Hand-over after the visit to a coastal research institute that maps seagrass beds.

They want a small uncrewed electric catamaran that runs survey lines by itself, photographs the seabed and logs the water. Today two people do this from a motorboat, which stirs up the shallows. We expect to build two a year.

**Work**
- Lines at 0.5 to 1 m/s, four hours per charge at 1 m/s.
- At least 1.5 m/s to get home against a tide. It may be towed at 3 m/s.
- It must turn within its own length between lines.
- Draught 200 mm at most, with no instrument below the hulls: it is set down on concrete slipways.

**Handling**
- Two people carry it, 35 kg at most.
- It travels assembled, mast off, in a van bay 1.4 m long and 1.25 m wide.
- Drive batteries are changed on the quay without tools.

**Their instruments**
- Two cameras, each 87 x 59 x 45 mm, looking straight down. Pictures must be free of surface glare. Loading varies, so camera height must adjust by at least 50 mm.
- A water probe, 86 mm across and 520 mm long, 1.9 kg, upright with its foot in the water.
- An echo sounder, 47 mm across and 41 mm high.

**Safety**
- Salt water, spray and the odd dunking: IP67.
- If one drive or battery fails, it must go on reporting its position. If one hull is holed, it must still float.
- Other boats must see a flag whose top is at least 1.2 m above the water.

**Money and workshop**
The budget is about €9,000 a boat without instruments. We are a small plastics and light-metal workshop. We have no glass-fibre laminating shop, and two boats a year will not pay for production moulds.

**Design reasoning**

**What the survey asks of the boat**

I measure x aft from the bow and z up from the keels.

- **Tow at 3 m/s.** The dynamic pressure is ½ × 1,025 × 3² = 4.6 kPa. The probe, with 133 mm in the water, and the camera box each see about 60 N.
- **Thrust.** I estimate 98 N of drag at 2 m/s, so about 25 N at 1 m/s.
- **Energy.** 25 W of useful thrust at an assumed 30% efficiency is 83 W. Navigation adds 14.8 V × 1.1 A = 16 W. Four hours take about 396 Wh.
- **Carrying.** At the 35 kg limit each of two crossbars lifts 172 N.

**Main choices**

| Question | Chosen | Alternative | Why it loses |
|---|---|---|---|
| Hull skin | Formed halves joined on a keel | Flat sheet, with a V bottom and chines | Two chine seams under water in each hull, besides the keel's |
| Hull spacing | 880 mm | 600 mm | Leaves 386 mm between the decks; box, sounder and probe fill 323 of it |
| Steering | Two propellers | Rudders | Two actuators to pay for out of €9,000, and no steering at rest |
| Motor | Flooded, direct drive | Dry motor inside | A rotating seal below the waterline in each hull |
| Cameras | Submerged box between the hulls | Above the water | Surface glare |
| | | In a hull's bottom | A large opening in the skin under water |

**Hulls without a laminating shop**

Each hull is 1,200 mm long and about 213 mm wide. Two 2.4 mm ASA shells meet on a 12 mm keel. Split there, each half leaves its form sideways. Adhesive fillets and glass tape close the seam from inside. Inner and outer halves differ, and each has a hand, so there are four forms: the main tooling cost.

Bulkheads shut foam into bow and stern. There each hull holds 365 g at 32 kg/m³, or 11.4 litres, which displaces 11.7 kg of sea water. Half the boat is 12 to 14 kg, so a third pour of 3.8 litres lies ahead of the battery and brings this to 15.6 kg.

The bottom rises aft to make room for the propeller. A renewable nylon heel reaches beneath it, with 5 mm between heel and blade tip.

**Turning on the spot**

The motor gives 0.0203 N m per ampere: 0.5 N m at 25 A and 0.6 at the controller's 30 A limit. The 112 mm propeller needs 0.5 N m for an estimated 49 N, so I add no gearbox. With one propeller stopped, the other turns the boat with 49 × 0.44 = 22 N m. Reversing the first adds to that.

Water-lubricated bushes carry the shaft. Peak thrust of 60 N on an 85 mm² shim is 0.7 MPa. The motor cable climbs a conduit to a gland about 60 mm above the waterline, in reach of the hatch.

**A frame that carries people's hands and instruments**

Two 30 x 30 x 2 mm aluminium tubes join the hulls. Lifted at mid-length, each sees 86 N × 440 mm = 37.8 N m. Through the crossed 8.5 mm holes the section modulus is about 1,500 mm³, giving 25 MPa, or 75 MPa with a threefold jerk. The tube yields at about 170 MPa. A hole's edge sees about 2.4 times the mean: 60 MPa in an ordinary lift, and at most local yielding in a jerk. Holes at 30 mm pitch also take the instruments. Nylon sleeves inside stop their bolts from denting the tube.

Two flat rails carry the data case only. They are not handles.

**Seeing through the surface**

The camera box hangs from the forward crossbar with its window about 120 mm under water, trim and heel allowed for. Moving three bolts raises it to 100, 80 or 60 mm. At 1 m/s the velocity head is v²/2g = 51 mm, so in calm water the window stays covered at each setting, at the highest by only 9 mm; waves have to be tried there. Hangers 40 mm shorter would leave 40 and 20 mm at the upper two, and hold the survey there below about 0.9 and 0.6 m/s.

Under tow each of the two hangers takes 30 N, and each of its two strips 15 N over the free 63 mm below the crossbar. That bends a strip with 15 × 63 / 2 = 470 N mm. Through a bolt hole its section modulus is 23 mm³, giving 20 MPa, and the pull along the strip adds 5. The sheet yields at about 160 MPa. A diagonal stay holds the box sideways. The sounder sits high on the box's side, with its face 24 mm above the keel line.

**Dry hulls, quick batteries**

Six hand latches press each lid on to a sponge gasket, squeezed from 6 to 4 mm. The estimated 200 N is 33 N a latch. Electronics hang under the lid. Their leads have slack and plugs, so the lid comes away and the strapped battery lifts out.

**Power and cables**

Each hull has a 14.8 V, 18 Ah pack for its own drive: 533 Wh together. Both packs feed navigation through separate fuses and diodes, taken ahead of the main fuses. A rubber hose carries the link between hulls. A slit rubber bung round the cable shuts each end, so that a holed hull doesn't flood the other, and each lid has its own vent. The data case has its own 6 Ah pack; at 1.3 A it lasts 4.6 hours.

Motor kits, controllers, batteries, computers, enclosure, glands, bungs and fasteners are bought.

**Making two a year**

| Pieces | Material | Process | What it asks of the shape |
|---|---|---|---|
| Hull shells; tubs | ASA; ABS | Vacuum forming | Release from the form |
| Keel, deck, transom, coaming, lid, camera housing | ASA | Routing or milling | Pockets open to the cutter |
| Bulkheads; camera window | ASA; acrylic | Laser | Flat outlines; the aft bulkhead's slanting conduit hole is cut afterwards |
| Brackets, latches, propellers, fairings, heels, bumpers, cradles, probe holder | PA12 | Powder printing | Play at sliding fits |
| Crossbars, rails, backing plates | Aluminium 6063-T6 | Sawing, drilling | Stock sections |
| Stator base, rotor cup | Aluminium 6061-T6 | Turning, some milling, hard anodising | Round fits |
| Shaft, collar, mast foot | Stainless 316 | Turning | Round fits |
| Hose spigots | Acetal | Turning | Round fits |
| Trays, camera lid, hangers, stay | Aluminium 5052-H32 | Laser, some bent | One sheet thickness per piece |

**Assembly and service**

1. Bond bulkheads, shells and transom to the keel, and the conduit into shell and bulkhead; tape the seams.
2. Pour the foam, ahead of the battery against a board that is then taken out, and bond on the deck.
3. Bolt on the bench-built drives, then the heels and brackets.
4. Join the hulls with crossbars and hose, and press the bungs in round its cable.
5. Fit batteries and hatches, then camera box, rails, probe, data case and mast.

A drive changes without cutting its cable, since its plug passes the conduit. The camera housing drops from its lid while the lid stays on the hangers.

**Against the brief**

| Target | Verdict |
|---|---|
| Van bay | Met: about 1.22 x 1.10 m, in 1.4 x 1.25 m |
| 35 kg | To be weighed: budget 24 kg; summing the pieces suggests 27.8 kg |
| Two-person carry | Crossbars hold; brackets and deck bonds to be tested |
| Draught 200 mm | To be tested: 156 mm level, about 175 mm at the lowest corner with trim and heel |
| No instrument below the hulls | Met: the probe's foot is 23 mm above the keel line |
| Slipway | To be tested: a hard landing on one heel nearly closes the blade gap; if a blade touches, the heel must be made stiffer |
| Four hours at 1 m/s | To be tested: 396 of 533 Wh, and the autopilot turns for home at 75%, or 400 Wh; if the boat draws more, it needs larger packs |
| 1.5 m/s home | To be tested: estimate 2 m/s |
| Turning | To be tested |
| 3 m/s tow | Hangers hold, at 25 MPa; the probe holder's inserts and the hull skin to be tested. There is no towing eye: the line goes round the forward crossbar. About 98 × 1.5² = 220 N bends that to 32 MPa; its brackets are to be tested |
| Glare-free pictures | To be tested |
| Camera height, 50 mm | Met: 60 mm, and at the highest setting the window is 60 mm deep, against a velocity head of 51 mm at 1 m/s |
| Battery change without tools | Met: latches, plugs and straps open by hand |
| IP67 | Missed at the open power plugs on deck: these, and the payload battery with its balance plug, must be sealed to IP67. Sealed ones have to be chosen, and their room and leads on deck laid out. Hulls, case and camera box to be tested |
| Position after a failure | Provided by the double feed; to be tested |
| Afloat with one hull holed | To be tested, with the hose's bungs: each hull's foam displaces 15.6 kg, and half the boat is 12 to 14 kg |
| Flag 1.2 m up | Met: top about 1.42 m above the water |
| €9,000 | Not costed: pieces, purchases and five forms, the tub's included, have to be priced before release, to show that they pay at two boats a year; printed pieces, stock sections, direct drive and steering without rudders serve it |

Some limits can't stay. The propellers have no weed guard, nor anything to keep fingers off: each needs a cage, and thrust and running time a test with it. Its bars must stand close enough for fingers without seagrass blocking them, and its fixing must leave the heel free to spring; both have to be worked out. Stopping by hand means turning the switch on the starboard lid; there is no separate emergency button. One that cuts both drives must be added, in reach from either hull. Its place has to be worked out, and a lead to it that still lets the starboard lid come off.

The model that follows has neither the cages nor the button yet, nor the sealed plugs and payload battery. Its release waits for all of them.

design.py (build123d, millimetres) builds the pieces and their assembly, and ends with product, the parts list, where each made piece names the folder of its shop programs. Its other words: bodies: what moves as one, the first standing still; joins: how the copies of a body hold; joints: a tree, each at 0 in the pose drawn; stops: copies that meet at the end of a range; followers: pushed along until they touch; cables: drawn only; order: each copy with the way it comes from, and how far; show: about six seconds of the product at work; limbs: a latch, tab or flap that bends as part of its piece; yearly: how many are made in a year; spec: the ratings, loads, sizes and flows of such a product; drives: what moves each axis; balances: it walks, flies, swims or balances. Part 1 of 5:

FILE: design.py
"""BRIGANTINE: an autonomous survey catamaran. x runs aft from the bows, y to starboard, z up from the keels."""

import functools
import math

from build123d import *


LOW = (Align.CENTER, Align.CENTER, Align.MIN)
HIGH = (Align.CENTER, Align.CENTER, Align.MAX)
CLEAR = {2.5: 2.9, 3: 3.4, 4: 4.5, 5: 5.5, 6: 6.6, 8: 8.5}  # clearance holes, by thread
SNUG = {4: 4.2, 5: 5.2, 10: 10.2}  # holes under a head with an O-ring
WASHER_T, SMALL_WASHER_T, PIVOT_WASHER_T = 1.6, 0.8, 1  # ISO 7089: M6 and M8, M4, M5
PRINT_PLAY = 0.6  # where a printed piece slides over another
GLAND_THREAD, GLAND_PITCH, GLAND_HOLE = 16, 1.5, 16.2  # M16 x 1.5
BOND, EDGE_BOND = 0.2, 0.15  # glue lines: on a face, and on a shell's trimmed edge

# ---- Hulls
LENGTH, DECK_Z, HULL_Y = 1200, 340, 440
SKIN = 2.4
# Control net of the hull's lines: ribs from stem to stern, each from the keel to above the sheer. Under water
HULL_NET = [
    [(86, -8, 72), (78, -8, 95), (64, -8, 137), (43, -8, 197), (17, -8, 272), (-10, -8, 350)],
    [(120, -8, -82), (108, 5, -43), (88, 14, 26), (61, 25, 117), (28, 32, 229), (-6, 37, 350)],
    [(230, -8, -4), (219, 18, 28), (200, 35, 84), (175, 56, 159), (144, 70, 251), (110, 79, 350)],
    [(400, -8, 38), (391, 36, 59), (376, 52, 100), (348, 73, 172), (314, 88, 262), (280, 98, 350)],
    [(560, -8, -20), (556, 65, 0), (548, 78, 32), (528, 99, 128), (502, 114, 245), (480, 125, 350)],
    [(720, -8, -62), (719, 68, -42), (716, 78, -9), (708, 97, 100), (698, 112, 234), (690, 122, 350)],
    [(890, -8, 44), (890, 56, 59), (890, 64, 85), (890, 80, 166), (890, 92, 264), (890, 100, 350)],
    [(1060, -8, 152), (1060, 59, 159), (1060, 61, 172), (1060, 70, 228), (1060, 78, 296), (1060, 83, 350)],
    [(1216, -8, 140), (1216, 47, 145), (1216, 46, 152), (1216, 51, 212), (1216, 57, 291), (1216, 60, 350)],
]
PANEL_T, CAP_T, DECK_EDGE_R = 5, 3, 2  # deck and transom; the cap covers the shell's edge, the rest goes inside it
SHEER_Z, SHELL_END = DECK_Z - CAP_T, LENGTH - CAP_T
PANEL_RIM, PANEL_BAY_R, DECK_BAYS, DECK_BAY_DEEP, TRANSOM_BAY = 12, 6, [(90, 190), (990, 1183)], 1.5, (178, 320)  # both are thinned inside, where nothing is fixed
SPIGOT_FROM = 45  # the deck's spigot begins behind the stem
KEEL_T, KEEL_PROUD, KEEL_FLAT_X = 12, 2, 530
KEEL_TOP_Z = 28
KEEL_FORE = [(24, SHEER_Z), (70, 205), (112, 108), (165, 56), (240, 34), (330, KEEL_TOP_Z)]  # inner edge
KEEL_RUN = [(640, KEEL_TOP_Z), (760, 43), (900, 84), (1006, 124), (1060, 143), (1130, 157), (SHELL_END, 164)]
SEAM_FILL, SEAM_T, SEAM_LAP = 7, 0.4, 20  # inside, a fillet of adhesive on each seam, and glass tape from shell to shell over the keel
POST_X, KEEL_CORNER_R = 1072, 4  # stern post
# The heel under the propeller is a nylon shoe, let into the keel and bolted on. It can be renewed, and it springs 3 mm when the stern is let fall 20
SHOE_X, SHOE_W, SHOE_SOLE, SHOE_NOSE, HEEL_X, HEEL_H, HEEL_RISE = 972, 24, 6, 16, 1138, 7, (10, 5.5)
SHOE_BACK = [(SHOE_X + SHOE_NOSE, 26, 20), (1010, 26, 60), (POST_X - 10, 38, 20), (POST_X + 2, 38, 6), (POST_X + 10, 28, 12), (1114, 16, 10), (1123, HEEL_H, 6)]  # x, z, radius
SHOE_BOLTS = [(x, 17) for x in (996, 1012, 1058)]
PAD_Y, PAD_Z, PAD_W, PAD_H, PAD_TURN, PAD_R = 77, 300, 62, 130, 9, 8  # pad on the inner side, under the forward bracket
BRIDGE_X, BRIDGE_Z, BOSS_Y, BOSS_D, BOSS_HOLE = 868, 292, 99, 60, 32.5  # port of the cable bridge
BULKHEAD_T, FORE_BULKHEAD_X, AFT_BULKHEAD_X = 3, 276, 918
FORE_NOTCH_Z, AFT_NOTCH_Z, KEEL_SLOT = 26, 85, BULKHEAD_T + 2 * BOND  # they are halved into the keel, and give the shells their place
# The motor cable's conduit rises forward from the counter, beside the fin, to a gland above the waterline
CONDUIT_FOOT, CONDUIT_RISE, CONDUIT_L, CONDUIT_D, CONDUIT_BORE, CONDUIT_MOUTH = (1036, -24, 105), 40, 175, 25, 18, 22
CONDUIT_THREAD, CONDUIT_THREAD_L, CONDUIT_HOLE, CONDUIT_GLAND_H = 20, 12, 25.25, 27  # M20 x 1.5
FOAM_TOP, BAY_FOAM_END, BAY_FOAM_TOP = 322, 440, 240  # in the bay it ends ahead of the battery's leads, and leaves the tub's inlets their air
BACKING_L, BACKING_W, BACKING_T = 136, 40, 10
LIGHTENING_D, LIGHTENING_HOLES = 22, [(0, k * 38) for k in (-1, 0, 1)]
BACKING_GRIP, BACKING_THREAD_L, BACKING_DRILL_L = 6, 7.5, 9  # blind, so that no screw leads water below deck
BUMPER_T, BUMPER_GAP = 4, BOND
BOW_ARM_X, BOW_ARM_Z, BOW_LEG_Z = 78, 324, 198
STERN_ARM_X, STERN_ARM_Z, STERN_LEG_X, STERN_LEG_Z = 1134, 316, 1178, 231

# ---- Drives, along their own z from the motor's mounting face
MOTOR_X, SHAFT_Z, POD_D, NOSE_X = 1086, 68, 44, 1010
FIN_BOLTS = [(1046, SHAFT_Z + 9), (1061, SHAFT_Z - 10)]
FIN_BOLT_SEAT = 10
VENT_SLOTS, VENT_PITCH, VENT_SLOT = 3, 4, (1.6, 5)  # under the fairing; they flush the collar's recess
BASE_L, BASE_STEP_Z, BASE_STEP_D = 16, 12, 40
RECESS_D, RECESS_L = 16, 10  # room for the collar
SHOULDER_D, STATOR_Z, TUBE_D, TUBE_END = 15, 20, 12, 40
STATOR_SEAT_D = TUBE_D - 0.06  # leaves a glue line
BUSH_BORE, BUSH_D, BUSH_L, BUSH_FLANGE, BUSH_T = 6, 8, 6, 12, 1  # flanged plain bush 6 x 8 x 6, in an H7 seat
SHIM_T, SHAFT_ROOM = 1, 3  # DIN 988 ring that takes the thrust ahead, and room before the shaft for its wear
STATOR_D, STATOR_L, SLOTS, POLES, END_TURNS = 30, 16, 12, 14, 3
RING_D, RING_BORE, RING_Z, RING_L = 37, 31, 19, 18
CUP_D, CUP_Z, CUP_END, END_PLAY = 40, 17, 50, 0.1
SHAFT_D, SHAFT_PRESS_D, SHAFT_Z0 = 5.92, 6.025, 0.5
SHAFT_HEAD_D, SHAFT_HEAD_L = 9, 2  # shut in between cup and hub; it takes the thrust astern
COLLAR_D, COLLAR_Z, COLLAR_L = 14, 1, 6.3
SET_SCREW_Z, GROOVE_D, GROOVE_W = COLLAR_Z + COLLAR_L / 2, 5, 3.15
KEY_ANGLE = 45  # the way in for the collar screw's key passes beside the heel
BASE_SCREWS = [(0, 14), (0, -14)]
PROP_SCREWS, FLUSH_HOLES, FLUSH_D = [(9.5, 0), (-9.5, 0)], [(0, 12), (0, -12)], 4
MOTOR_CABLE_D, MOTOR_CABLE_HOLE = 9, 10  # three cores of 2.5 mm2
MOTOR_CABLE_AT, MOTOR_CABLE_LEAN = (-10, -10), 45  # it leaves beside the fin, and leans towards the conduit
# The cable's jacket ends in a pocket of the base, where its cores are crimped to the windings' tails and potted. A roof shuts the pocket off
# from the rotor, and the tails pass it in a slot under the end turns. Each arc is radius, width, and degrees on from the cable.
SPLICE_ARC, SPLICE_DEEP, TAIL_ARC, JACKET_Z = (math.hypot(*MOTOR_CABLE_AT), MOTOR_CABLE_HOLE, 90), 11, (12, 5, 30), 4
CORE_R, TAIL_D, TAIL_R, TAIL_PITCH = 2, 2, 11.3, 12.5
PROP_PITCH, BLADES, HUB_D, HUB_Z, HUB_SEAT, HUB_END = 70, 2, 45, 13, 54, 74
BLADE_Z = 35
BLADE = [(19, 26, 5, 0), (28, 31, 4.4, 1), (37, 34, 3.6, 4), (45, 30, 2.8, 9), (51, 20, 2.2, 13), (54.3, 8, 1.6, 15)]  # radius, chord, thickness, sweep in degrees

# ---- Hatches, about the lid's middle, outboard towards +y
HATCH_X, HATCH_L, HATCH_IN, HATCH_OUT, HATCH_SIDE_R, HATCH_END_R = 597, 554, 84, 92, 2300, 76
COAMING_H, COAMING_LIP_H, LIP_FROM, LIP_TO = 11, 15, 7, 14
LEAD_IN, LEAD_ANGLE = 2, 30  # chamfers on the lip and the groove's mouth: they centre a lid that is set 2.8 aside
OPENING_L, OPENING_W, OPENING_R = 526, 138, 62
LID_Z, LID_T, LID_EDGE_R = 352, 20, 3
LID_TOP = LID_Z + LID_T
GROOVE_FROM, GROOVE_TO, GROOVE_DEEP, GASKET_T = 6.5, 14.5, 7, 6  # soft closed-cell EPDM, ASTM D1056 2A1, squeezed by a third: 200 N
LID_RIM, LID_SKIN, LID_PAD_T, LID_RIB, POCKET_R, END_POCKET = 18, 3, 6, 6, 7, (28, 100)
BAY_FROM, BAY_TO, MIDDLE_BAY, PORT_PAD_W = 77, 200, 67, 76
LATCH_PITCH, LATCH_W, LEVER_W, BASE_W, LATCH_PLAY = 198, 26, 20, 8, 0.3  # draw latches: a hook, its lever and their base
PIN_OUT, PIN_Z, PIN_D, PIN_EYE, EYE_R, HOOK_PIN_L = 8.5, 12, 3, 3.2, 3.3, 8  # the lever's pin, from the coaming's wall and the deck
CRANK, OVER_CENTRE, LEVER_SWING, HOOK_SWING = 5, 12, 100, 89  # the hook's pins on the lever, and degrees
NOTCH_IN, NOTCH_DEEP, NOTCH_L = 4, 2.5, 22  # V notch in the lid, under the hook
SNAP_R, SNAP_DEEP, SNAP_T = 14.5, 0.6, 1.4  # the base's tongue holds the lever shut with 5 to 10 N at its tip
BASE_T, BASE_SCREW_Z, BASE_THREAD_L = 7.5, 4.5, 9.6
PILLARS = [(x, y) for x in (-72, 72) for y in (-46, 46)]
END_SCREWS = [(x, y) for x in (-240, 240) for y in (-26, 26)]
PORT_RING, PORT_END, PORT_STUD, SWITCH_STUD = 25, 218, 13, 18  # penetrators, M10 x 1.5, with nuts inside
LID_PORTS = [(-PORT_END, 0), (PORT_END, 0), (-PORT_RING, 0), (PORT_RING, 0), (0, -PORT_RING), (0, PORT_RING)]
SINK_D, SINK_DEEP, END_THREAD_L = 9, 2.2, 10
PILLAR_L, TRAY_T, TRAY_L, TRAY_W, TRAY_R = 70, 1.5, 400, 108, 30
TRAY_X, TRAY_Z = -5, LID_Z - PILLAR_L - TRAY_T
TUB_L, TUB_W, TUB_R, TUB_WALL, TUB_DRAFT, TUB_FLOOR_R, TUB_TOP = 520, 133, 60, 1.7, 3, 8, LID_Z - 0.5
TUB_Z = TRAY_Z - TUB_WALL
TUB_HOLES, TUB_HOLE_D, TUB_GLAND_H = [(218, -24), (218, 24)], 25.25, 30  # for M25 glands
FAN_AT, FAN_SIDE, FAN_T, FAN_PITCH, FAN_BORE, FAN_HUB = (58, 20), 40, 10, 32, 37.4, 21  # blows the tub's air down on to the wet skin
VENT_D, GRILLE_R, GRILLE_HOLES = 9, 14, 8  # in the tub's floor, under the fan
TUB_INLETS = [(x, y) for x in (-234, -220, 124, 138, 152) for y in (-14, 0, 14)]
ANTENNA_Z, ANTENNA_TOP, ANTENNA_D, KNUCKLE_D, FORK_GAP, FORK_T, MOUNT_T = 425, 730, 15, 24, 22, 5, 5
ANTENNA_FOLD, COAX_D, COAX_ENTRY_R, COAX_SLOT, AERIAL_PORT_H = 90, 2.5, 6, 4, 10  # the lead enters near the pivot, half the fold aft
DISC_D, DISC_BORE, DISC_T, DISC_FREE, DISC_FITTED = 10, 5.2, 0.5, 0.75, 0.6  # DIN 2093 A10; set by the pivot's nut

# ---- Electronics, all
STANDOFF_H, STANDOFF_D, PCB_T = 8, 4.2, 1.6
BOARD_L, BOARD_W, BOARD_R, BOARD_HOLE_D = 104, 72, 3, 3.2
BOARD_HOLES = [(x, y) for x in (-47, 47) for y in (-31, 31)]
SOCKETS = {"battery": (43, -14), "drive": (-43, -14), "feed out": (43, 15), "feed in": (30, 30), "five": (-44, 15), "switch": (0, 31),
           "sense": (-6, -30), "fan": (-22, 31)}  # on the power board
FUSE_AT, FUSE_PEG_D = (25, -6), 2.4
PI_HOLES = [(x, y) for x in (-29, 29) for y in (-24.5, 24.5)]  # 58 x 49, M2.5
HAT_GAP = 12
TRAY_BOARD, TRAY_PI, TRAY_ESC, TRAY_GNSS, TRAY_RADIO = (138, 0), (-108, 0), (18, -22), (8, 28), (-182, 0)
TRAY_WINDOWS = [(*TRAY_BOARD, 76, 50), (*TRAY_PI, 44, 36), (-42, 0, 40, 70)]  # x, y, length, width
ESC_SIZE, GNSS_SIZE, RADIO_SIZE, SWITCH_SIZE, CONVERTER_SIZE = (60, 32, 12), (44, 32, 9), (36, 64, 14), (70, 50, 16), (46, 32, 18)
ADAPTER_SIZE = (56, 30, 14)
MOTOR_PLUG, LINK_PLUG, MOTOR_PLUG_AT, LINK_PLUG_AT = (13, 36), (18, 50), (770, 0, 160), (785, 30, 160)  # diameter and length; where they hang in a hull
BATTERY_X, BATTERY_Z, BATTERY_L, BATTERY_AF, CRADLE_WALL = 555, 82, 146, 75, 3
BATTERY_STRAP_X, BATTERY_STRAP_W, STRAP_T = 40, 20, 1.5
CRADLE_WINDOWS = [(-62, 14), (0, 50), (62, 14)]  # x and length, clear of the straps

# ---- Frame
FORE_X, AFT_X = 222, 957
BAR, BAR_WALL, BAR_CORNER_R, BAR_L, BAR_Z, BAR_PITCH, BAR_HOLES = 30, 2, 2, 680, 336, 30, 23  # square tube 30 x 30 x 2
BAR_TOP = BAR_Z + BAR / 2
BRACKET_W, BRACKET_H, BRACKET_OUT, BRACKET_IN, BRACKET_R = 54, 20, 70, 152, 14  # from the hull's middle, inboard towards +y
BIG_SCREWS, SMALL_SCREWS = [(0, -57), (0, 57)], [(x, y) for x in (-14, 14) for y in (-28, 28)]
DECK_SCREW_L = 25
SMALL_SEAT = DECK_SCREW_L - PANEL_T - BACKING_GRIP
BIG_SEAT = SMALL_SEAT - WASHER_T
JAW_FROM, JAW_DROP, DIMPLE_D, DIMPLE_DEEP = 95, 25, 6, 1
BOLT_Y, CAM_Y = HULL_Y - 11 * BAR_PITCH, HULL_Y - 10 * BAR_PITCH
EAR_W, EAR_R, EAR_Z, SLIT = 34, 12, -43, 2
LATTICE_FROM, LATTICE_PITCH, LATTICE_COUNT, LATTICE_DEEP = -44, 13, 15, 5
CAM_D, CAM_THROW, CAM_SADDLE, CAM_SWING = 20, 1, 4, 120
CRUSH_SIDE, CRUSH_D, CRUSH_ROD, CRUSH_FLANGE = BAR - 2 * BAR_WALL - 0.3, 15, 2.5, 2  # sleeves in the tube, where a bolt would dent it
CRUSH_YS = [k * BAR_PITCH for k in (1, 3, 4, 5, 6, 7, 9)]
RAIL_YS, RAIL_W, RAIL_T, RAIL_OVER = (-BAR_PITCH, 6 * BAR_PITCH), 25, 6, 17
RAIL_TOP = BAR_TOP + RAIL_T
HOSE_D, HOSE_BORE, BARB_D, SPIGOT_BORE, SPIGOT_THREAD, SPIGOT_TAIL = 38, 32, 32.4, 22, 32, 16  # M32 x 1.5, for a 32 mm hose
SPIGOT_PITCH, SPIGOT_RELIEF, THREAD_DEEP = 1.5, 3.15, 1.2
BEAD_D, BEAD_L, CLIP_BITE = 34, 7, 0.4  # the hose's bead, and how far its clip draws into it
FLANGE_D, FLANGE_T, FLANGE_SEAL_T, FLANGE_SQUEEZE, BARB_L = 46, 6, 2, 0.3, 26
SPIGOT_Y = BOSS_Y + FLANGE_SEAL_T - FLANGE_SQUEEZE
HOSE_L = 2 * (HULL_Y - SPIGOT_Y - FLANGE_T - 1)
BUNG_BORE, BUNG_L = 8.1, 20  # round the hose's cable
MAST_Y, MAST_D, MAST_TOP, FOOT_D, FOOT_H, FOOT_BORE_L, FOOT_STUD = -352, 8, 1578, 20, 28, 18, 19
TOMMY_D, TOMMY_Z, MAST_NUT_Z = 4, 4.5, 11  # a hole to turn the foot by, and its nut's seat in the bracket
FOOT_BORE, FOOT_THREAD, FOOT_NECK, FOOT_RELIEF = MAST_D + 0.1, 8, 6.2, 2.5
MAST_Z = DECK_Z + BRACKET_H + FOOT_H - FOOT_BORE_L
FLAG_HOIST, FLAG_FLY, FLAG_HEAD, FLAG_T, SLEEVE_ANGLE = 243, 152, 8, 0.5, 300
TAPE_ZS, TAPE_L, TAPE_T, LEAD_D = (965, 1233), 28, 0.6, 4.5
PUCK_X, PUCK_Z, PUCK_SIZE, FLAG_SLIT = -13, 1420, (32, 46, 14), 6  # the receiver is taped to the mast through a slit in the flag

# ---- Data case
CASE_X, CASE_Y, CASE_L, CASE_W, CASE_R, CASE_WALL = 730, 90, 364, 270, 16, 3
CASE_H, CASE_LID_H, CASE_RIM, CASE_NOTCH, CASE_NOTCH_Z, CASE_SCREW_Z = 95, 58, 3, 30, 27, 13
CASE_POSTS = [(x, y) for x in (-168, 168) for y in (-121, 121)]
CASE_SCREWS = [(x, y - CASE_Y) for x in (-130, 130) for y in RAIL_YS]
PLATE_Z, PLATE_T, PLATE_L, PLATE_FROM, PLATE_TO = 9, 1.5, 290, -129, 102
CASE_SEAT_D, CASE_SEAT_Z = 12, 10
PLATE_SCREWS, PLATE_THREAD_L = [(x, y) for x in (-100, 100) for y in (-115, 90)], 7.5
PLATE_BOARD, PLATE_PI, PLATE_SWITCH, PLATE_CONVERTER, PLATE_ADAPTER = (70, 30), (-60, -60), (-70, 45), (60, -60), (-62, -6)
PLATE_WINDOWS = [(115, -60, 44, 80), (*PLATE_PI, 44, 36), (*PLATE_BOARD, 76, 50), (-7, 45, 40, 90), (0, -108, 160, 24), (-120, -45, 34, 100)]  # x, y, length, width
FORE_SOCKETS, SIDE_SOCKETS, AFT_SOCKETS, AFT_GLANDS, SOCKET_Z = (-45, 28, 58, 88), (-89, 65), (-25, 15), (-65, 60), 50
SIDE_PLUG_ARMS, AFT_PLUG_ARM = [(-1, 0, -2), (0, 0, -1)], (0, -1, -1)  # where the angled plugs point
CASE_VENT_Y, CASE_VENT_H, CASE_LID_EDGE_R = 0, 13, 5
LID_PLUG_AT = (15, 88)  # where the plug of the lid's lead lies on the plate
ROSE_D, ROSE_T = 40, 1.5  # washer under the cameras' supply socket
ROCKER_AT, ROCKER_SIZE, ROCKER_SCREWS = (-5, -45), (84, 96, 26), [(-30, 0), (30, 0)]
COVER_SCREWS = [(-28, 36), (28, 36)]
ROCKER_SEAL_T, ROCKER_LIFT, ROCKER_THREAD_L = 3, 2, 10.5  # sponge under the switch, squeezed by a third
LIPO_PAD = (150, 50, 3)
LIPO_AT, LIPO_SIZE, STRAP_X, STRAP_W = (28, 54), (165, 60, 30), 821, 30
BUCKLE_AT, STRAP_LAP = 45, 105

# ---- Probe
PROBE_X, PROBE_Y, PROBE_D, PROBE_TOP, PROBE_L, CAGE_L = 290, 4 * BAR_PITCH, 86, 543, 520, 120
CLAMP_ZS, CLAMP_H, CLAMP_T, CLAMP_GAP, CLAMP_SCREW_X, CLAMP_EARS = (BAR_Z, 387), 26, 5, 3, 56, 20
SADDLE_W, SADDLE_LIP, SADDLE_REACH, SADDLE_PLAY = 84, 8, 12, 0.3  # lips over and under the crossbar
SADDLE_YS, SADDLE_INSERT_L = (0, BAR_PITCH), 8  # bolts through the crossbar from its front
PROBE_SOCKET, PROBE_EYE, PROBE_BLEED = (12, -2), (-12, -14), (-16, 14)

# ---- Camera box and echo sounder
BOX_Y, BOX_Z, BOX_SIDE, BOX_H, BOX_R, BOX_WALL, BOX_FLOOR, BOX_LID_T = -8 * BAR_PITCH, 25, 175, 67, 18, 13, 8, 3
BOX_TOP, BOX_EDGE_R = BOX_Z + BOX_H + BOX_LID_T, 12  # the lid lies in the water that cools it, and the flow stays on the rounded edge
BOX_SCREWS = [(x, y) for x in (-82.5, 82.5) for y in (-BAR_PITCH, BAR_PITCH)] + [(x, y) for x in (-50, 0, 50) for y in (-82.5, 82.5)]
BOX_THREAD_L, BOX_INNER_R, LEDGE_Z, LEDGE_W, LEDGE_Y, LEDGE_THREAD_L = 15, 12, 63, 36, 62, 8
CORD_D, CORD_INSET, CORD_GROOVE_W, CORD_GROOVE_DEEP = 2, 10.2, 2.5, 1.55
VIEW_L, VIEW_W, VIEW_R, PANE_LAP, PANE_T, PANE_GAP = 84, 108, 11, 6, 5, 0.4  # the pane lies flush, so that it traps no air
CAMERA_SIZE, CAMERA_Y, CAMERA_HOLES = (87, 59, 45), 31, [(x, y) for x in (-30, 30) for y in (-17.5, 17.5)]
CAMERA_PLATE_SCREWS, CAMERA_PLATE_T, CAMERA_PLATE_OVER = [(x, y) for x in (-11, 11) for y in (-68, 68)], 2, 9
# The cameras' keyed sockets, as end, y and height in the box: supply forward, trigger and network aft
CAMERA_SOCKETS, CAMERA_PLUG, CAMERA_PLUG_IN = [(-1, 0, 28), (1, 0, 28), (1, 14, 37)], (10, 5, 7), 3
HEAT_PAD, DESICCANT, DESICCANT_AT = (44, 116, 2.5), (20, 60, 10), (-62, 0)  # the pad is squeezed to 2 between plate and lid
BOX_GLANDS = [(-59, 0), (59, 0), (59, -56), (59, 56)]
HANGER_W, HANGER_T, HANGER_R, HANGER_PITCH, HANGER_HOLES, HANGER_OVER = 24, 3, 3, 20, 9, 13  # the window stands 120, 100, 80 or 60 deep
# Each pair of strips is folded from one sheet with a web, which stands edge on to the water and takes the drag
WEB_Y, WEB_TOP, WEB_RELIEF = 10, BAR_Z - BAR / 2 - 3 * HANGER_PITCH - 3, 1.5  # at the highest setting it still clears the crossbar
HANGER_FOOT_L, HANGER_FOOT_W, HANGER_FOOT_RISE = 80, 30, 14  # the web spreads to a foot
HANGER_FOOT_BOLTS = [(x, y) for x in (-30, 30) for y in (-29, 29)]  # through the lid, apart from the screws that press its seal
BOLT_HEAD_ROOM = 11  # holes in the cameras' plate
STAY_W, STAY_BLOCK_Y, STAY_TOP = 20, -3 * BAR_PITCH, (-78, 309)
STAY_FOOT = (BOX_Y + BAR_PITCH, BAR_Z - 4 * HANGER_PITCH)  # at each setting a hole of the hanger comes here
STAY_L = math.dist(STAY_TOP, STAY_FOOT)
SOUNDER_OUT, SOUNDER_Z, SOUNDER_D, SOUNDER_H, SOUNDER_PLATE_W, SOUNDER_SCREW_Z = 38, BOX_Z + 40, 47, 41, 52, BOX_Z + 55  # beside the box, clear of its wake, and above the keels
SOUNDER_HOLES, SOUNDER_WALL_YS = [(x, y) for x in (-12, 12) for y in (-12, 12)], (-14, 14)
SOUNDER_THREAD_L, SOUNDER_LEAD_HOLE, SOUNDER_LEAD_SLOT = 9.3, 16, 10  # the lead goes in sideways, with its plug on

# ---- Cables outside
ORANGE_D, PROBE_CABLE_D, TIE_D, TIE_R, BOOT_D, BOOT_L, MARKER_L = 8, 8, 2.5, 10, 12, 36, 10
LOOP_TIE, FOOT_TIE = (134, 272, 415), (274, -244, 344)  # where three orange cables are tied together
COIL_AT, COIL_R, COIL_TURNS = (268, -88, 370), (98, 82), 3


# ---------------------------------------------------------------- features that many pieces share


def holes(d, spots, top, deep, plane=Plane.XY):
    """Round holes in the part being built, from top down along the plane's normal."""
    with BuildSketch(plane.offset(top)) as rounds:
        with Locations(*spots):
            Circle(d / 2)
    extrude(rounds.sketch, amount=-deep, dir=plane.z_dir, mode=Mode.SUBTRACT)


def bosses(d, spots, foot, high, plane=Plane.XY):
    with BuildSketch(plane.offset(foot)) as rounds:
        with Locations(*spots):
            Circle(d / 2)
    extrude(rounds.sketch, amount=high, dir=plane.z_dir)


def block(x0, x1, y0, y1, z0, z1, mode=Mode.ADD):
    with Locations((x0, y0, z0)):
        Box(x1 - x0, y1 - y0, z1 - z0, align=Align.MIN, mode=mode)


def slab(outline, z0, z1, mode=Mode.ADD, plane=Plane.XY):
    """A flat outline, laid on a plane and extruded from z0 to z1."""
    extrude(plane.offset(z0).location * outline, amount=z1 - z0, dir=plane.z_dir, mode=mode)


def turned(*corners, mode=Mode.ADD):
    """Revolves corners (radius, z) about z."""
    revolve(Plane.XZ.location * polygon(corners), axis=Axis.Z, mode=mode)


def polygon(corners):
    """A closed outline; a corner with a third number is rounded to that radius."""
    with BuildSketch() as outline:
        with BuildLine():
            Polyline(*[c[:2] for c in corners], close=True)
        make_face()
        for corner in corners:
            if len(corner) > 2:
                fillet(outline.vertices().sort_by_distance((*corner[:2], 0))[0], corner[2])
    return outline.sketch


def mirrored(side):
    """Corners of one side, and then the other side's."""
    return side + [(-x, *rest) for x, *rest in side[::-1]]


def oblong(length, width, radius, at=(0, 0)):
    with BuildSketch() as outline:
        with Locations(at):
            RectangleRounded(length, width, radius)
    return outline.sketch


def hexagon(flats):
    with BuildSketch() as outline:
        RegularPolygon(flats / 2, 6, major_radius=False)
    return outline.sketch


def shifted(spots, by):
    return [(x + by[0], y + by[1]) for x, y in spots]


# ---------------------------------------------------------------- hulls, each about its own centre plane


@functools.cache
def hull_patch():
    return Face.make_bezier_surface(HULL_NET)


def hull_point(u, v, inset):
    """On the starboard side of a hull, or inset inside it: u runs aft and v up, each from 0 to 1."""
    point = hull_patch().position_at(u, v)
    return point - hull_patch().normal_at(u, v) * (inset * hull_outward()) if inset else point


@functools.cache
def hull_outward():
    return math.copysign(1, hull_patch().normal_at(0.5, 0.5).Y)


@functools.cache
def hull_side(inset=0):
    """All that lies to port of that surface."""
    grid = [[hull_point(i / 40, j / 24, inset) for j in range(25)] for i in range(41)]
    face = Face.make_surface_from_array_of_points(grid, tol=0.01, min_deg=3, max_deg=8) if inset else hull_patch()
    return Solid.extrude(face, (0, -200, 0))


@functools.cache
def hull_line(inset, axis, value, count=120):
    """Close points on the line where that surface meets the plane x, y or z = value, from the bow or the keel on."""
    steps = [(k / count) ** 1.3 for k in range(count + 1)]
    rays = {"x": [((0, t), (1, t)) for t in steps], "z": [((t, 0), (t, 1)) for t in steps],
            "y": [((0, 1 - t), (0.35, 1 - t / 2)) for t in steps[:-1:2]] + [((t, 0), (0.35 + 0.65 * t, 0.5)) for t in steps]}[axis]
    points = []
    for (u0, v0), (u1, v1) in rays:
        at = lambda s: hull_point(u0 + (u1 - u0) * s, v0 + (v1 - v0) * s, inset)
        off = lambda s: tuple(at(s))["xyz".index(axis)] - value
        low, high = 0, 1
        if off(low) < 0 < off(high):
            for _ in range(8):
                middle = (low + high) / 2
                low, high = (middle, high) if off(middle) < 0 else (low, middle)
            points.append(on_line([at(low), at(high)], axis, value))
    return points


def on_line(points, axis, value):
    """The first point of a line at which x, y or z has that value."""
    off = lambda p: tuple(p)["xyz".index(axis)] - value
    a, b = next((a, b) for a, b in zip(points, points[1:]) if off(a) * off(b) <= 0)
    return a + (b - a) * (off(a) / (off(a) - off(b)))


def stretch(points, start, end, count):
    """Points for a spline from start to end along a line."""
    first, last = (min(range(len(points)), key=lambda k: (points[k] - p).length) for p in (start, end))
    return [start, *[points[first + round((last - first) * k / count)] for k in range(1, count)], end]


def both_sides(side):
    """A closed outline from one side's points and their mirror image."""
    other = [(a, -b) for a, b in side]
    with BuildSketch() as outline:
        with BuildLine():
            Spline(*side)
            Spline(*other)
            Line(side[0], other[0])
            Line(side[-1], other[-1])
        make_face()
    return outline.sketch


def deck_outline(inset, start, end):
    sheer = hull_line(inset, "z", SHEER_Z - (PANEL_T - CAP_T) * bool(inset))
    bow = on_line(sheer, "x", start) if start else on_line(sheer, "y", KEEL_T / 2)
    return both_sides([(p.X, p.Y) for p in stretch(sheer, bow, on_line(sheer, "x", end), 24)])


def frame_outline(inset, x, top, foot=None):
    """The hull's section at x, in (y, z), from the keel (or from the height foot) up to top."""
    rib = hull_line(inset, "x", x)
    start = on_line(rib, "z", foot) if foot else on_line(rib, "y", KEEL_T / 2 + BOND)
    return both_sides([(p.Z, p.Y) for p in stretch(rib, start, on_line(rib, "z", top), 16)]).rotate(Axis.Z, 90)


def side_pads(inset):
    """The pad and the bridge's boss on an inner side, or the same less the skin."""
    less = inset * math.tan(math.radians(22.5))
    turn = math.radians(PAD_TURN)
    with BuildPart() as pad:
        with BuildSketch(Plane((FORE_X, PAD_Y, PAD_Z), (math.cos(turn), math.sin(turn), 0), (-math.sin(turn), math.cos(turn), 0)).offset(-inset)):
            RectangleRounded(PAD_W - 2 * less, PAD_H - 2 * less, 10 - less)
        extrude(amount=-24, taper=-45)
        fillet(pad.faces().sort_by(Axis.Y)[-1].edges(), PAD_R - inset)
    with BuildPart() as boss:
        radius = BOSS_D / 2 - less
        turned((0, -inset), (radius, -inset, PAD_R - inset), (radius + 20, -inset - 20), (0, -inset - 20))
    return pad.part, Location((BRIDGE_X, BOSS_Y, BRIDGE_Z), (-90, 0, 0)) * boss.part


# From the conduit's mouth; z points up it, into the hull.
CONDUIT = Plane(CONDUIT_FOOT, (0, 1, 0), (-math.cos(math.radians(CONDUIT_RISE)), 0, math.sin(math.radians(CONDUIT_RISE))))


def conduit_hole(plane=CONDUIT):
    holes(CONDUIT_HOLE, [(0, 0)], CONDUIT_L, CONDUIT_L, plane)


@functools.cache
def half_shell(inner, side):
    with BuildPart() as shell:
        add(hull_side(0))
        if inner:
            add(side_pads(0))
        block(-20, SHELL_END - EDGE_BOND, KEEL_T / 2 + EDGE_BOND, 200, -20, SHEER_Z - EDGE_BOND, Mode.INTERSECT)
        add(hull_side(SKIN), mode=Mode.SUBTRACT)
        if inner:
            for pad in side_pads(SKIN):
                add(pad, mode=Mode.SUBTRACT)
            holes(BOSS_HOLE, [(BRIDGE_X, BRIDGE_Z)], 0, 200, Plane.XZ)
        if side < 0:
            mirror(about=Plane.XZ, mode=Mode.REPLACE)
            conduit_hole()
    return shell.part


def make_port_outer_shell():
    return half_shell(False, -1)


def make_port_inner_shell():
    return half_shell(True, 1)


def make_starboard_outer_shell():
    return half_shell(False, 1)


def make_starboard_inner_shell():
    return half_shell(True, -1)


def keel_line(inset, proud):
    """Points (x, z) from the stem's head to the transom, so far outside the seam of the skin, or of a surface inset in it."""
    rim = hull_line(inset, "y", KEEL_T / 2)
    edge = [b + (c - a).normalized().cross(Vector(0, -proud, 0)) for a, b, c in zip(rim[:1] + rim, rim, rim[1:] + rim[-1:])]
    stem = stretch(edge, on_line(edge, "z", SHEER_Z), on_line(edge, "x", KEEL_FLAT_X - 110), 14)
    run = [on_line(edge, "x", x) for x in range(KEEL_FLAT_X, POST_X - 40, 60)]
    counter = [on_line(edge, "x", x) for x in (POST_X, 1100, 1130, 1165, SHELL_END)]
    return [[(p.X, p.Z) for p in points] for points in (stem, run, counter)]


@functools.cache
def keel_outline():
    """Stem, keel and fin, with the rebate for the heel's shoe, in (x, z)."""
    stem, _, counter = keel_line(0, KEEL_PROUD)
    with BuildSketch() as outline:
        with BuildLine():
            Spline(*stem, (KEEL_FLAT_X, 0))
            Polyline((KEEL_FLAT_X, 0), (SHOE_X, 0), (SHOE_X, SHOE_SOLE), (POST_X, SHOE_SOLE), counter[0])
            Spline(*counter)
            Line(counter[-1], KEEL_RUN[-1])
            Spline(*KEEL_RUN, tangents=((1, 0), (1, 0.08)))
            Line(KEEL_RUN[0], KEEL_FORE[-1])
            Spline(*KEEL_FORE, tangents=((0.34, -1), (1, 0)))
            Line(KEEL_FORE[0], stem[0])
        make_face()
        for corner in ((SHOE_X, SHOE_SOLE), counter[0]):
            fillet(outline.vertices().sort_by_distance((*corner, 0))[0], KEEL_CORNER_R)
    return outline.sketch


def keel_slots():
    with BuildSketch() as slots:
        for x, z in ((FORE_BULKHEAD_X, FORE_NOTCH_Z), (AFT_BULKHEAD_X, AFT_NOTCH_Z)):
            SlotCenterPoint((x + BULKHEAD_T / 2, z + 6), (x + BULKHEAD_T / 2, z), KEEL_SLOT)
    return slots.sketch


def make_keel():
    with BuildPart() as keel:
        slab(keel_outline(), -KEEL_T / 2, KEEL_T / 2, plane=Plane.XZ)
        slab(keel_slots(), -KEEL_T, KEEL_T, Mode.SUBTRACT, Plane.XZ)
        holes(CLEAR[4], FIN_BOLTS + SHOE_BOLTS, KEEL_T, 2 * KEEL_T, Plane.XZ)
    return keel.part


def fin_bolt_seats(spots, turn=0):
    """Through a piece that straddles the fin: heads towards +y, captive nuts towards -y."""
    holes(CLEAR[4], spots, 30, 60, Plane.XZ)
    holes(8, spots, -FIN_BOLT_SEAT, 20, Plane.XZ)
    for spot in spots:
        slab(hexagon(7.3).rotate(Axis.Z, turn).translate(spot), FIN_BOLT_SEAT, 30, Mode.SUBTRACT, Plane.XZ)


def make_heel_shoe():
    """A channel round the fin's foot, and behind the post a solid spring that tapers to the heel."""
    front, slot, half = SHOE_X + PRINT_PLAY, (KEEL_T + PRINT_PLAY) / 2, SHOE_W / 2
    side = [(front, 0), (front, SHOE_SOLE + KEEL_CORNER_R), *SHOE_BACK, (HEEL_X, HEEL_H), (HEEL_X, HEEL_RISE[1]), (HEEL_X - HEEL_RISE[0], 0, 6)]
    plan = [(front, slot + 1), (SHOE_X + SHOE_NOSE, half, 20), (HEEL_X, half, 5)]
    with BuildPart() as shoe:
        slab(polygon(side), -half, half, plane=Plane.XZ)
        slab(polygon(plan + [(x, -y, *r) for x, y, *r in plan[::-1]]), 0, SHAFT_Z, Mode.INTERSECT)
        slab(polygon([(front, 0), (front, SHOE_SOLE, KEEL_CORNER_R), (POST_X, SHOE_SOLE), (POST_X, SHAFT_Z), (SHOE_X, SHAFT_Z), (SHOE_X, 0)]), -slot, slot, Mode.SUBTRACT, Plane.XZ)
        fin_bolt_seats(SHOE_BOLTS, 30)
    return shoe.part


def make_conduit():
    """The motor's plug passes through it and through the body of its gland."""
    with BuildPart() as conduit:
        add(ring(CONDUIT_D, CONDUIT_BORE, CONDUIT_L))
        holes(CONDUIT_THREAD, [(0, 0)], CONDUIT_L, CONDUIT_THREAD_L)
        Cone(CONDUIT_MOUTH / 2, 0, CONDUIT_MOUTH / 2, align=LOW, mode=Mode.SUBTRACT)
    return conduit.part


def deck_screws(spots):
    return [spot for x in (FORE_X, AFT_X) for spot in shifted(spots, (x, 0))]


def deck_spigot():
    return deck_outline(SKIN + BOND, SPIGOT_FROM, SHELL_END - BOND)


def deck_bays():
    sheer = hull_line(0, "z", SHEER_Z)
    return [polygon([(x, side * (on_line(sheer, "x", x).Y - PANEL_RIM), PANEL_BAY_R) for side in (1, -1) for x in ends[::side]]) for ends in DECK_BAYS]


def make_deck():
    with BuildPart() as deck:
        slab(deck_outline(0, 0, LENGTH), -CAP_T, 0)
        fillet(deck.faces().sort_by(Axis.Z)[-1].edges().sort_by(SortBy.LENGTH)[-2:], DECK_EDGE_R)
        slab(deck_spigot(), -PANEL_T, -CAP_T)
        slab(oblong(OPENING_L, OPENING_W, OPENING_R, (HATCH_X, 0)), -PANEL_T, 0, Mode.SUBTRACT)
        for bay in deck_bays():
            slab(bay, -PANEL_T, DECK_BAY_DEEP - PANEL_T, Mode.SUBTRACT)
        holes(CLEAR[6], deck_screws(BIG_SCREWS), 0, PANEL_T)
        holes(CLEAR[4], deck_screws(SMALL_SCREWS), 0, PANEL_T)
    return deck.part


def transom_outlines():
    return frame_outline(0, LENGTH, SHEER_Z), frame_outline(SKIN + BOND, SHELL_END, DECK_Z - PANEL_T - BOND, KEEL_RUN[-1][1] + 1)


def transom_bay(gap=0):
    rib, (foot, top) = hull_line(0, "x", LENGTH), TRANSOM_BAY
    return polygon(mirrored([(on_line(rib, "z", z).Y - PANEL_RIM - gap, z, PANEL_BAY_R) for z in (foot + gap, top - gap)]))


def make_transom():
    """Lies flat, inside face up."""
    cap, spigot = transom_outlines()
    with BuildPart() as transom:
        slab(cap, 0, CAP_T)
        slab(spigot, CAP_T, PANEL_T)
        slab(transom_bay(), CAP_T, PANEL_T, Mode.SUBTRACT)
    return transom.part


def bulkhead(x, notch_z):
    with BuildPart() as panel:
        slab(frame_outline(SKIN + BOND, x, DECK_Z - PANEL_T - BOND / 2), 0, BULKHEAD_T)
        block(-KEEL_T / 2 - BOND, KEEL_T / 2 + BOND, 0, notch_z, 0, BULKHEAD_T, Mode.SUBTRACT)
    return panel.part


def make_fore_bulkhead():
    return bulkhead(FORE_BULKHEAD_X, FORE_NOTCH_Z)


def aft_bulkhead_blank():
    return bulkhead(AFT_BULKHEAD_X + BULKHEAD_T, AFT_NOTCH_Z)


CONDUIT_ON_BULKHEAD = Plane(Plane.YZ.offset(AFT_BULKHEAD_X).location.inverse() * CONDUIT.location)


def make_aft_bulkhead():
    with BuildPart() as panel:
        add(aft_bulkhead_blank())
        conduit_hole(CONDUIT_ON_BULKHEAD)
    return panel.part


def make_backing_plate():
    with BuildPart() as plate:
        Box(BACKING_W, BACKING_L, BACKING_T, align=HIGH)
        for size, core, spots in ((6, 5, BIG_SCREWS), (4, 3.3, SMALL_SCREWS)):
            holes(size, spots, 0, BACKING_THREAD_L)
            holes(core, spots, 0, BACKING_DRILL_L)
        holes(LIGHTENING_D, LIGHTENING_HOLES, 0, BACKING_T)
    return plate.part


def hull_room(inset, x0, x1, top, middle=0):
    """Both halves of the hull's body between x0 and x1; they begin at middle from the centre plane."""
    with BuildPart() as room:
        add(hull_side(inset))
        block(x0, x1, middle, 200, -20, top, Mode.INTERSECT)
        mirror(about=Plane.XZ)
    return room.part


@functools.cache
def seam_room():
    """The keel with its fillets and tape, continued out through the skin."""
    fillet_top = [spot for part in keel_line(SKIN, -SEAM_FILL) for spot in part]
    with BuildSketch() as fill:
        with BuildLine():
            Spline(*fillet_top)
            Polyline(fillet_top[-1], (SHELL_END, -30), (-30, -30), (-30, SHEER_Z), fillet_top[0])
        make_face()
    with BuildPart() as dry:
        add(hull_side(SKIN + BOND + SEAM_T))
        block(-20, SHELL_END - 1, KEEL_T / 2 + BOND + SEAM_T, 200, -20, SHEER_Z - 1, Mode.INTERSECT)
        slab(fill.sketch, -200, 200, Mode.SUBTRACT, Plane.XZ)
        mirror(about=Plane.XZ)
    with BuildPart() as room:
        slab(keel_outline().translate((SEAM_T, SEAM_T + BOND)), -KEEL_T / 2 - SEAM_LAP, KEEL_T / 2 + SEAM_LAP, plane=Plane.XZ)
        add(dry.part, mode=Mode.SUBTRACT)
    return room.part


def seam_tape(x0, x1):
    """With the two fillets that it is bedded on."""
    with BuildPart() as tape:
        add(hull_room(SKIN + BOND, x0, x1, DECK_Z - PANEL_T - BOND))
        add(seam_room(), mode=Mode.INTERSECT)
        slab(keel_outline(), -KEEL_T / 2 - BOND, KEEL_T / 2 + BOND, Mode.SUBTRACT, Plane.XZ)
        conduit_hole()
    return tape.part.solids().sort_by(SortBy.VOLUME)[-1]


def make_bow_seam():
    return seam_tape(0, FORE_BULKHEAD_X)


def make_bay_seam():
    return seam_tape(FORE_BULKHEAD_X + BULKHEAD_T, AFT_BULKHEAD_X)


def make_stern_seam():
    return seam_tape(AFT_BULKHEAD_X + BULKHEAD_T, LENGTH - PANEL_T)


def foam(x0, x1, top=FOAM_TOP):
    with BuildPart() as pour:
        add(hull_room(SKIN + BOND, x0, x1, top))
        add(seam_room(), mode=Mode.SUBTRACT)
        conduit_hole()
    return pour.part.solids().sort_by(SortBy.VOLUME)[-1]


def make_bow_foam():
    return foam(0, FORE_BULKHEAD_X)


def make_bay_foam():
    """Ahead of the battery and below the tub"""
    return foam(FORE_BULKHEAD_X + BULKHEAD_T, BAY_FOAM_END, BAY_FOAM_TOP)


def make_stern_foam():
    with BuildPart() as pour:
        add(foam(AFT_BULKHEAD_X + BULKHEAD_T, LENGTH - PANEL_T))
        slab(transom_bay(BOND), LENGTH - PANEL_T, LENGTH - CAP_T - BOND, plane=Plane.YZ)
    return pour.part


def make_bow_bumper():
    out = BUMPER_T + BUMPER_GAP
    with BuildPart() as bumper:
        for z in (BOW_LEG_Z - 8, 242, 293, DECK_Z + out):
            stem = on_line(hull_line(0, "z", z), "y", KEEL_T / 2).X - KEEL_PROUD
            side = [(stem - 0.6 * out, KEEL_T / 2 + 0.7 * out)] + [tuple(on_line(hull_line(-out, "z", z), "x", stem + aft))[:2] for aft in (9, 24, 44, 68, 96)]
            with BuildSketch(Plane.XY.offset(z)):
                with BuildLine():
                    nose = Spline(*side[::-1], (stem - 1.3 * out, 0), *[(x, -y) for x, y in side])
                    Line(nose @ 0, nose @ 1)
                make_face()
        loft()
        fillet(bumper.faces().sort_by(Axis.Z)[-1].edges().sort_by(SortBy.LENGTH)[-1], BUMPER_T + 1)
        profile = [(-30, 360), (BOW_ARM_X - 12, 360), (BOW_ARM_X, DECK_Z + 2, 8), (BOW_ARM_X, BOW_ARM_Z, 10), (28, BOW_ARM_Z, 12), (67, BOW_LEG_Z + 10, 12),
            (36, BOW_LEG_Z - 3), (-30, BOW_LEG_Z - 3)]
        slab(polygon(profile), -80, 80, Mode.INTERSECT, Plane.XZ)
        slab(polygon([(8, 0), (24, -16, 16), (90, -40), (90, 40), (24, 16, 16)]), DECK_Z - 2, 360, Mode.SUBTRACT)  # open over the deck
        add(hull_room(-BUMPER_GAP, -20, 150, DECK_Z + BUMPER_GAP, KEEL_T / 2), mode=Mode.SUBTRACT)
        rim = [on_line(hull_line(0, "z", z), "y", KEEL_T / 2) for z in (BOW_LEG_Z - 8, 242, 293, DECK_Z + BUMPER_GAP)]
        stem = [(p.X - 1.07 * (KEEL_PROUD + BUMPER_GAP), p.Z) for p in rim]
        slab(polygon(stem + [(150, rim[-1].Z), (150, rim[0].Z)]), -KEEL_T / 2 - BUMPER_GAP, KEEL_T / 2 + BUMPER_GAP, Mode.SUBTRACT, Plane.XZ)
    return bumper.part


def make_stern_bumper():
    out = BUMPER_T + BUMPER_GAP
    with BuildPart() as bumper:
        for z in (STERN_LEG_Z - 4, 286, DECK_Z + out):
            fore, aft = (on_line(hull_line(-out, "z", z), "x", x) for x in (STERN_ARM_X - 6, LENGTH + out))
            with BuildSketch(Plane.XY.offset(z)):
                add(polygon([(fore.X, -fore.Y), (aft.X, -aft.Y, BUMPER_T), (aft.X, aft.Y, BUMPER_T), (fore.X, fore.Y)]))
        loft()
        fillet(bumper.faces().sort_by(Axis.Z)[-1].edges().sort_by(Axis.X)[1:], BUMPER_T - 1)
        profile = [(STERN_ARM_X, 360), (STERN_ARM_X, STERN_ARM_Z, 10), (STERN_LEG_X - 4, STERN_ARM_Z, 18), (STERN_LEG_X + 2, STERN_LEG_Z, 10), (1220, STERN_LEG_Z), (1220, 360)]
        slab(polygon(profile), -100, 100, Mode.INTERSECT, Plane.XZ)
        slab(polygon([(1120, -58), (1172, -46, 18), (1172, 46, 18), (1120, 58)]), DECK_Z - 2, 360, Mode.SUBTRACT)  # open over the deck
        slab(polygon([(-34, 220), (34, 220), (40, STERN_ARM_Z, 18), (-40, STERN_ARM_Z, 18)]), LENGTH - 2, 1220, Mode.SUBTRACT, Plane.YZ)  # and over the transom
        add(hull_room(-BUMPER_GAP, 1100, LENGTH + BUMPER_GAP, DECK_Z + BUMPER_GAP), mode=Mode.SUBTRACT)
    return bumper.part


def octagon(flats):
    with BuildSketch() as outline:
        RegularPolygon(flats / 2, 8, major_radius=False, rotation=22.5)
    return outline.sketch


def make_battery_cradle():
    """About the battery's middle"""
    half, floor, keel = BATTERY_L / 2 + 0.5, -BATTERY_AF / 2 - CRADLE_WALL, KEEL_TOP_Z + SEAM_T + BOND - BATTERY_Z
    slot = KEEL_T / 2 + SEAM_T + 2 * BOND  # over the taped keel
    with BuildPart() as cradle:
        slab(octagon(BATTERY_AF + 2 * CRADLE_WALL), -half - CRADLE_WALL, half + CRADLE_WALL, plane=Plane.YZ)
        block(-100, 100, -50, 50, -8, 50, Mode.SUBTRACT)
        slab(octagon(BATTERY_AF + PRINT_PLAY), -half, half, Mode.SUBTRACT, Plane.YZ.shift_origin((0, 0, PRINT_PLAY / 2)))
        block(-half - CRADLE_WALL, half + CRADLE_WALL, -slot - CRADLE_WALL, slot + CRADLE_WALL, keel - 9, floor + 1)
        block(-100, 100, -slot, slot, keel - 10, keel, Mode.SUBTRACT)
        for x in (-BATTERY_STRAP_X, BATTERY_STRAP_X):
            block(x - BATTERY_STRAP_W / 2 - 1, x + BATTERY_STRAP_W / 2 + 1, -20, 20, floor - 6, floor, Mode.SUBTRACT)
        for x, length in CRADLE_WINDOWS:
            for y, width in ((-27, 15), (0, KEEL_T), (27, 15)):
                slab(oblong(length, width, 3, (x, y)), keel, 0, Mode.SUBTRACT)
        slab(oblong(40, 16, 6, (0, -23)), -100, 100, Mode.SUBTRACT, Plane.YZ)
    return cradle.part


def make_battery():
    with BuildPart() as pack:
        slab(octagon(BATTERY_AF), -BATTERY_L / 2, BATTERY_L / 2, plane=Plane.YZ)
        fillet(pack.edges().filter_by(Axis.X), 9)
        fillet(pack.faces().filter_by(Axis.X).edges(), 3)
    return pack.part


def make_battery_strap():
    inside = octagon(BATTERY_AF + 2 * CRADLE_WALL) & polygon([(-50, -50), (50, -50), (50, BATTERY_AF / 2), (-50, BATTERY_AF / 2)])
    with BuildSketch() as loop:
        offset(inside, STRAP_T, mode=Mode.ADD)
        add(inside, mode=Mode.SUBTRACT)
    with BuildPart() as strap:
        slab(loop.sketch, -BATTERY_STRAP_W / 2, BATTERY_STRAP_W / 2, plane=Plane.YZ)
    return strap.part

# ---------------------------------------------------------------- drives


def make_fairing():
    """Straddles the fin and carries the motor; about the shaft, in the motor's coordinates."""
    post, tip = POST_X - MOTOR_X, NOSE_X - MOTOR_X
    with BuildPart() as fairing:
        with BuildSketch(Plane.XZ):
            with Locations((0, post)):
                Ellipse(POD_D / 2, post - tip)
                Rectangle(POD_D, 2 * (post - tip), align=(Align.CENTER, Align.MIN), mode=Mode.SUBTRACT)
                Rectangle(POD_D, -post, align=(Align.CENTER, Align.MIN))
            split(bisect_by=Plane.YZ)
        revolve(axis=Axis.Z)
        block(-30, 30, -(KEEL_T + PRINT_PLAY) / 2, (KEEL_T + PRINT_PLAY) / 2, tip - 1, post, Mode.SUBTRACT)
        block(-30, 30, -30, 30, tip - 1, tip + 4, Mode.SUBTRACT)
        holes(CLEAR[3], BASE_SCREWS, 0, 20)
        holes(6.5, BASE_SCREWS, post + 2, -tip)
        holes(BUSH_D, [(0, 0)], 0, SHAFT_ROOM)
        half = MOTOR_CABLE_HOLE / 2
        way = Plane(Location(MOTOR_CABLE_AT, (0, 0, 180 + MOTOR_CABLE_LEAN)) * Plane.XZ.location)
        slab(polygon([(-half, 1), (-half, post, 30), (20, post - 32), (20, 1)]), -half, half, Mode.SUBTRACT, way)
        with GridLocations(0, VENT_PITCH, 1, VENT_SLOTS):
            with Locations((0, 0, -VENT_SLOT[1])):
                Box(POD_D, *VENT_SLOT, align=(Align.MIN, Align.CENTER, Align.MIN), mode=Mode.SUBTRACT)
        fin_bolt_seats([(SHAFT_Z - z, x - MOTOR_X) for x, z in FIN_BOLTS])
    return fairing.part


CABLE_ANGLE = math.degrees(math.atan2(MOTOR_CABLE_AT[1], MOTOR_CABLE_AT[0]))


def polar(radius, angle, z=0):
    return Vector(radius, 0, z).rotate(Axis.Z, angle)


# Each phase, from its core at the jacket's end to the end turns.
TAILS = [(Vector(*MOTOR_CABLE_AT, JACKET_Z) + polar(CORE_R, CABLE_ANGLE + core), polar(TAIL_R, CABLE_ANGLE - k * TAIL_PITCH, STATOR_Z - END_TURNS))
         for k, core in enumerate((150, 30, 270))]


def base_arc(radius, width, angle):
    with BuildSketch() as slot:
        with BuildLine(mode=Mode.PRIVATE) as middle:
            CenterArc((0, 0), radius, CABLE_ANGLE - angle, angle)
        SlotArc(middle.edge(), width)
    return slot.sketch


def splice_room(mode):
    slab(base_arc(*SPLICE_ARC), 0, SPLICE_DEEP, mode)
    slab(base_arc(*TAIL_ARC), SPLICE_DEEP, BASE_L, mode)


def make_splice_potting():
    """The three crimped joints lie in its far half, and are not drawn"""
    with BuildPart() as resin:
        splice_room(Mode.ADD)
        holes(MOTOR_CABLE_D + 0.1, [MOTOR_CABLE_AT], JACKET_Z, JACKET_Z)
        for core, coil in TAILS:
            lead = Vector(0, 0, (coil - core).length / 3)
            with BuildLine() as tail:
                Bezier(core, core + lead, coil - lead, coil)
            with BuildSketch(Plane(core)):
                Circle((TAIL_D + 0.1) / 2)
            sweep(path=tail.line, mode=Mode.SUBTRACT)
    return resin.part


def make_stator_base():
    with BuildPart() as base:
        turned((RECESS_D / 2, 0), (POD_D / 2 - 0.5, 0), (POD_D / 2, 0.5), (POD_D / 2, BASE_STEP_Z), (BASE_STEP_D / 2, BASE_STEP_Z), (BASE_STEP_D / 2, BASE_L),
               (SHOULDER_D / 2, BASE_L), (SHOULDER_D / 2, STATOR_Z), (STATOR_SEAT_D / 2, STATOR_Z), (STATOR_SEAT_D / 2, TUBE_END - 0.4), (STATOR_SEAT_D / 2 - 0.4, TUBE_END),
               (BUSH_D / 2 + 0.3, TUBE_END), (BUSH_D / 2, TUBE_END - 0.3), (BUSH_D / 2, RECESS_L), (RECESS_D / 2, RECESS_L))
        holes(3, BASE_SCREWS, BASE_L, BASE_L)
        splice_room(Mode.SUBTRACT)
        holes(CLEAR[3], [(0, SET_SCREW_Z)], POD_D, POD_D, Plane.YZ.rotated((0, 0, KEY_ANGLE)))  # reaches the collar's screw
    return base.part


def make_bush():
    with BuildPart() as bush:
        turned((BUSH_BORE / 2, BUSH_T), (BUSH_FLANGE / 2, BUSH_T), (BUSH_FLANGE / 2, 0), (BUSH_D / 2, 0), (BUSH_D / 2, BUSH_T - BUSH_L + 0.5),
            (BUSH_D / 2 - 0.3, BUSH_T - BUSH_L), (BUSH_BORE / 2, BUSH_T - BUSH_L))
    return bush.part


def make_stator():
    with BuildPart() as stack:
        with BuildSketch(Plane.XY.offset(STATOR_Z)):
            Circle(STATOR_D / 2)
            Circle(STATOR_D / 2 - 1.2, mode=Mode.SUBTRACT)
            with PolarLocations(STATOR_D / 2, SLOTS, start_angle=180 / SLOTS):
                Rectangle(4, 1.6, mode=Mode.SUBTRACT)
            with PolarLocations(11, SLOTS):
                Rectangle(6.6, 2.2)
            Circle(8.2)
            Circle(TUBE_D / 2, mode=Mode.SUBTRACT)
        extrude(amount=STATOR_L)
    return stack.part


def make_windings():
    with BuildPart() as copper:
        turned((8.4, STATOR_Z - END_TURNS, 1.5), (13.6, STATOR_Z - END_TURNS, 1.5), (13.6, STATOR_Z + STATOR_L + END_TURNS, 1.5), (8.4, STATOR_Z + STATOR_L + END_TURNS, 1.5))
        with PolarLocations(11, SLOTS):
            with Locations((0, 0, STATOR_Z)):
                Box(8, 2.2, STATOR_L, align=LOW, mode=Mode.SUBTRACT)
    return copper.part


def make_magnet_ring():
    with BuildPart() as ring:
        with BuildSketch(Plane.XY.offset(RING_Z)):
            Circle(RING_D / 2 - 0.03)
            Circle(RING_BORE / 2, mode=Mode.SUBTRACT)
            with PolarLocations(RING_BORE / 2, POLES):
                Rectangle(3, 1.2, mode=Mode.SUBTRACT)
        extrude(amount=RING_L)
    return ring.part


CUP_NOSE = TUBE_END + BUSH_T + END_PLAY + SHIM_T  # bears through the shim on the aft bush


def make_rotor_cup():
    with BuildPart() as cup:
        turned((RING_D / 2 + 0.3, CUP_Z), (CUP_D / 2, CUP_Z), (CUP_D / 2, CUP_END - 0.5), (CUP_D / 2 - 0.5, CUP_END), (BUSH_BORE / 2 + 0.3, CUP_END),
               (BUSH_BORE / 2, CUP_END - 0.3), (BUSH_BORE / 2, CUP_NOSE),
               (RING_D / 2 - 1, CUP_NOSE), (RING_D / 2 - 1, RING_Z + RING_L), (RING_D / 2, RING_Z + RING_L), (RING_D / 2, CUP_Z + 0.3))
        holes(3, PROP_SCREWS, CUP_END, CUP_END - CUP_NOSE)
        holes(FLUSH_D, FLUSH_HOLES, CUP_END, CUP_END - CUP_NOSE)
    return cup.part


def make_shaft():
    r, press, end = SHAFT_D / 2, SHAFT_PRESS_D / 2, CUP_END + SHAFT_HEAD_L
    with BuildPart() as shaft:
        turned((0, SHAFT_Z0), (r - 0.4, SHAFT_Z0), (r, SHAFT_Z0 + 0.4), (r, SET_SCREW_Z - GROOVE_W / 2), (GROOVE_D / 2, SET_SCREW_Z - GROOVE_W / 2),
               (GROOVE_D / 2, SET_SCREW_Z + GROOVE_W / 2), (r, SET_SCREW_Z + GROOVE_W / 2), (r, CUP_NOSE), (press, CUP_NOSE + 0.4), (press, CUP_END),
               (SHAFT_HEAD_D / 2, CUP_END), (SHAFT_HEAD_D / 2, end), (0, end))
    return shaft.part


def make_collar():
    with BuildPart() as collar:
        bosses(COLLAR_D, [(0, 0)], COLLAR_Z, COLLAR_L)
        holes(BUSH_BORE, [(0, 0)], COLLAR_Z + COLLAR_L, COLLAR_L)
        holes(3, [(0, SET_SCREW_Z)], COLLAR_D, COLLAR_D, Plane.YZ)
    return collar.part
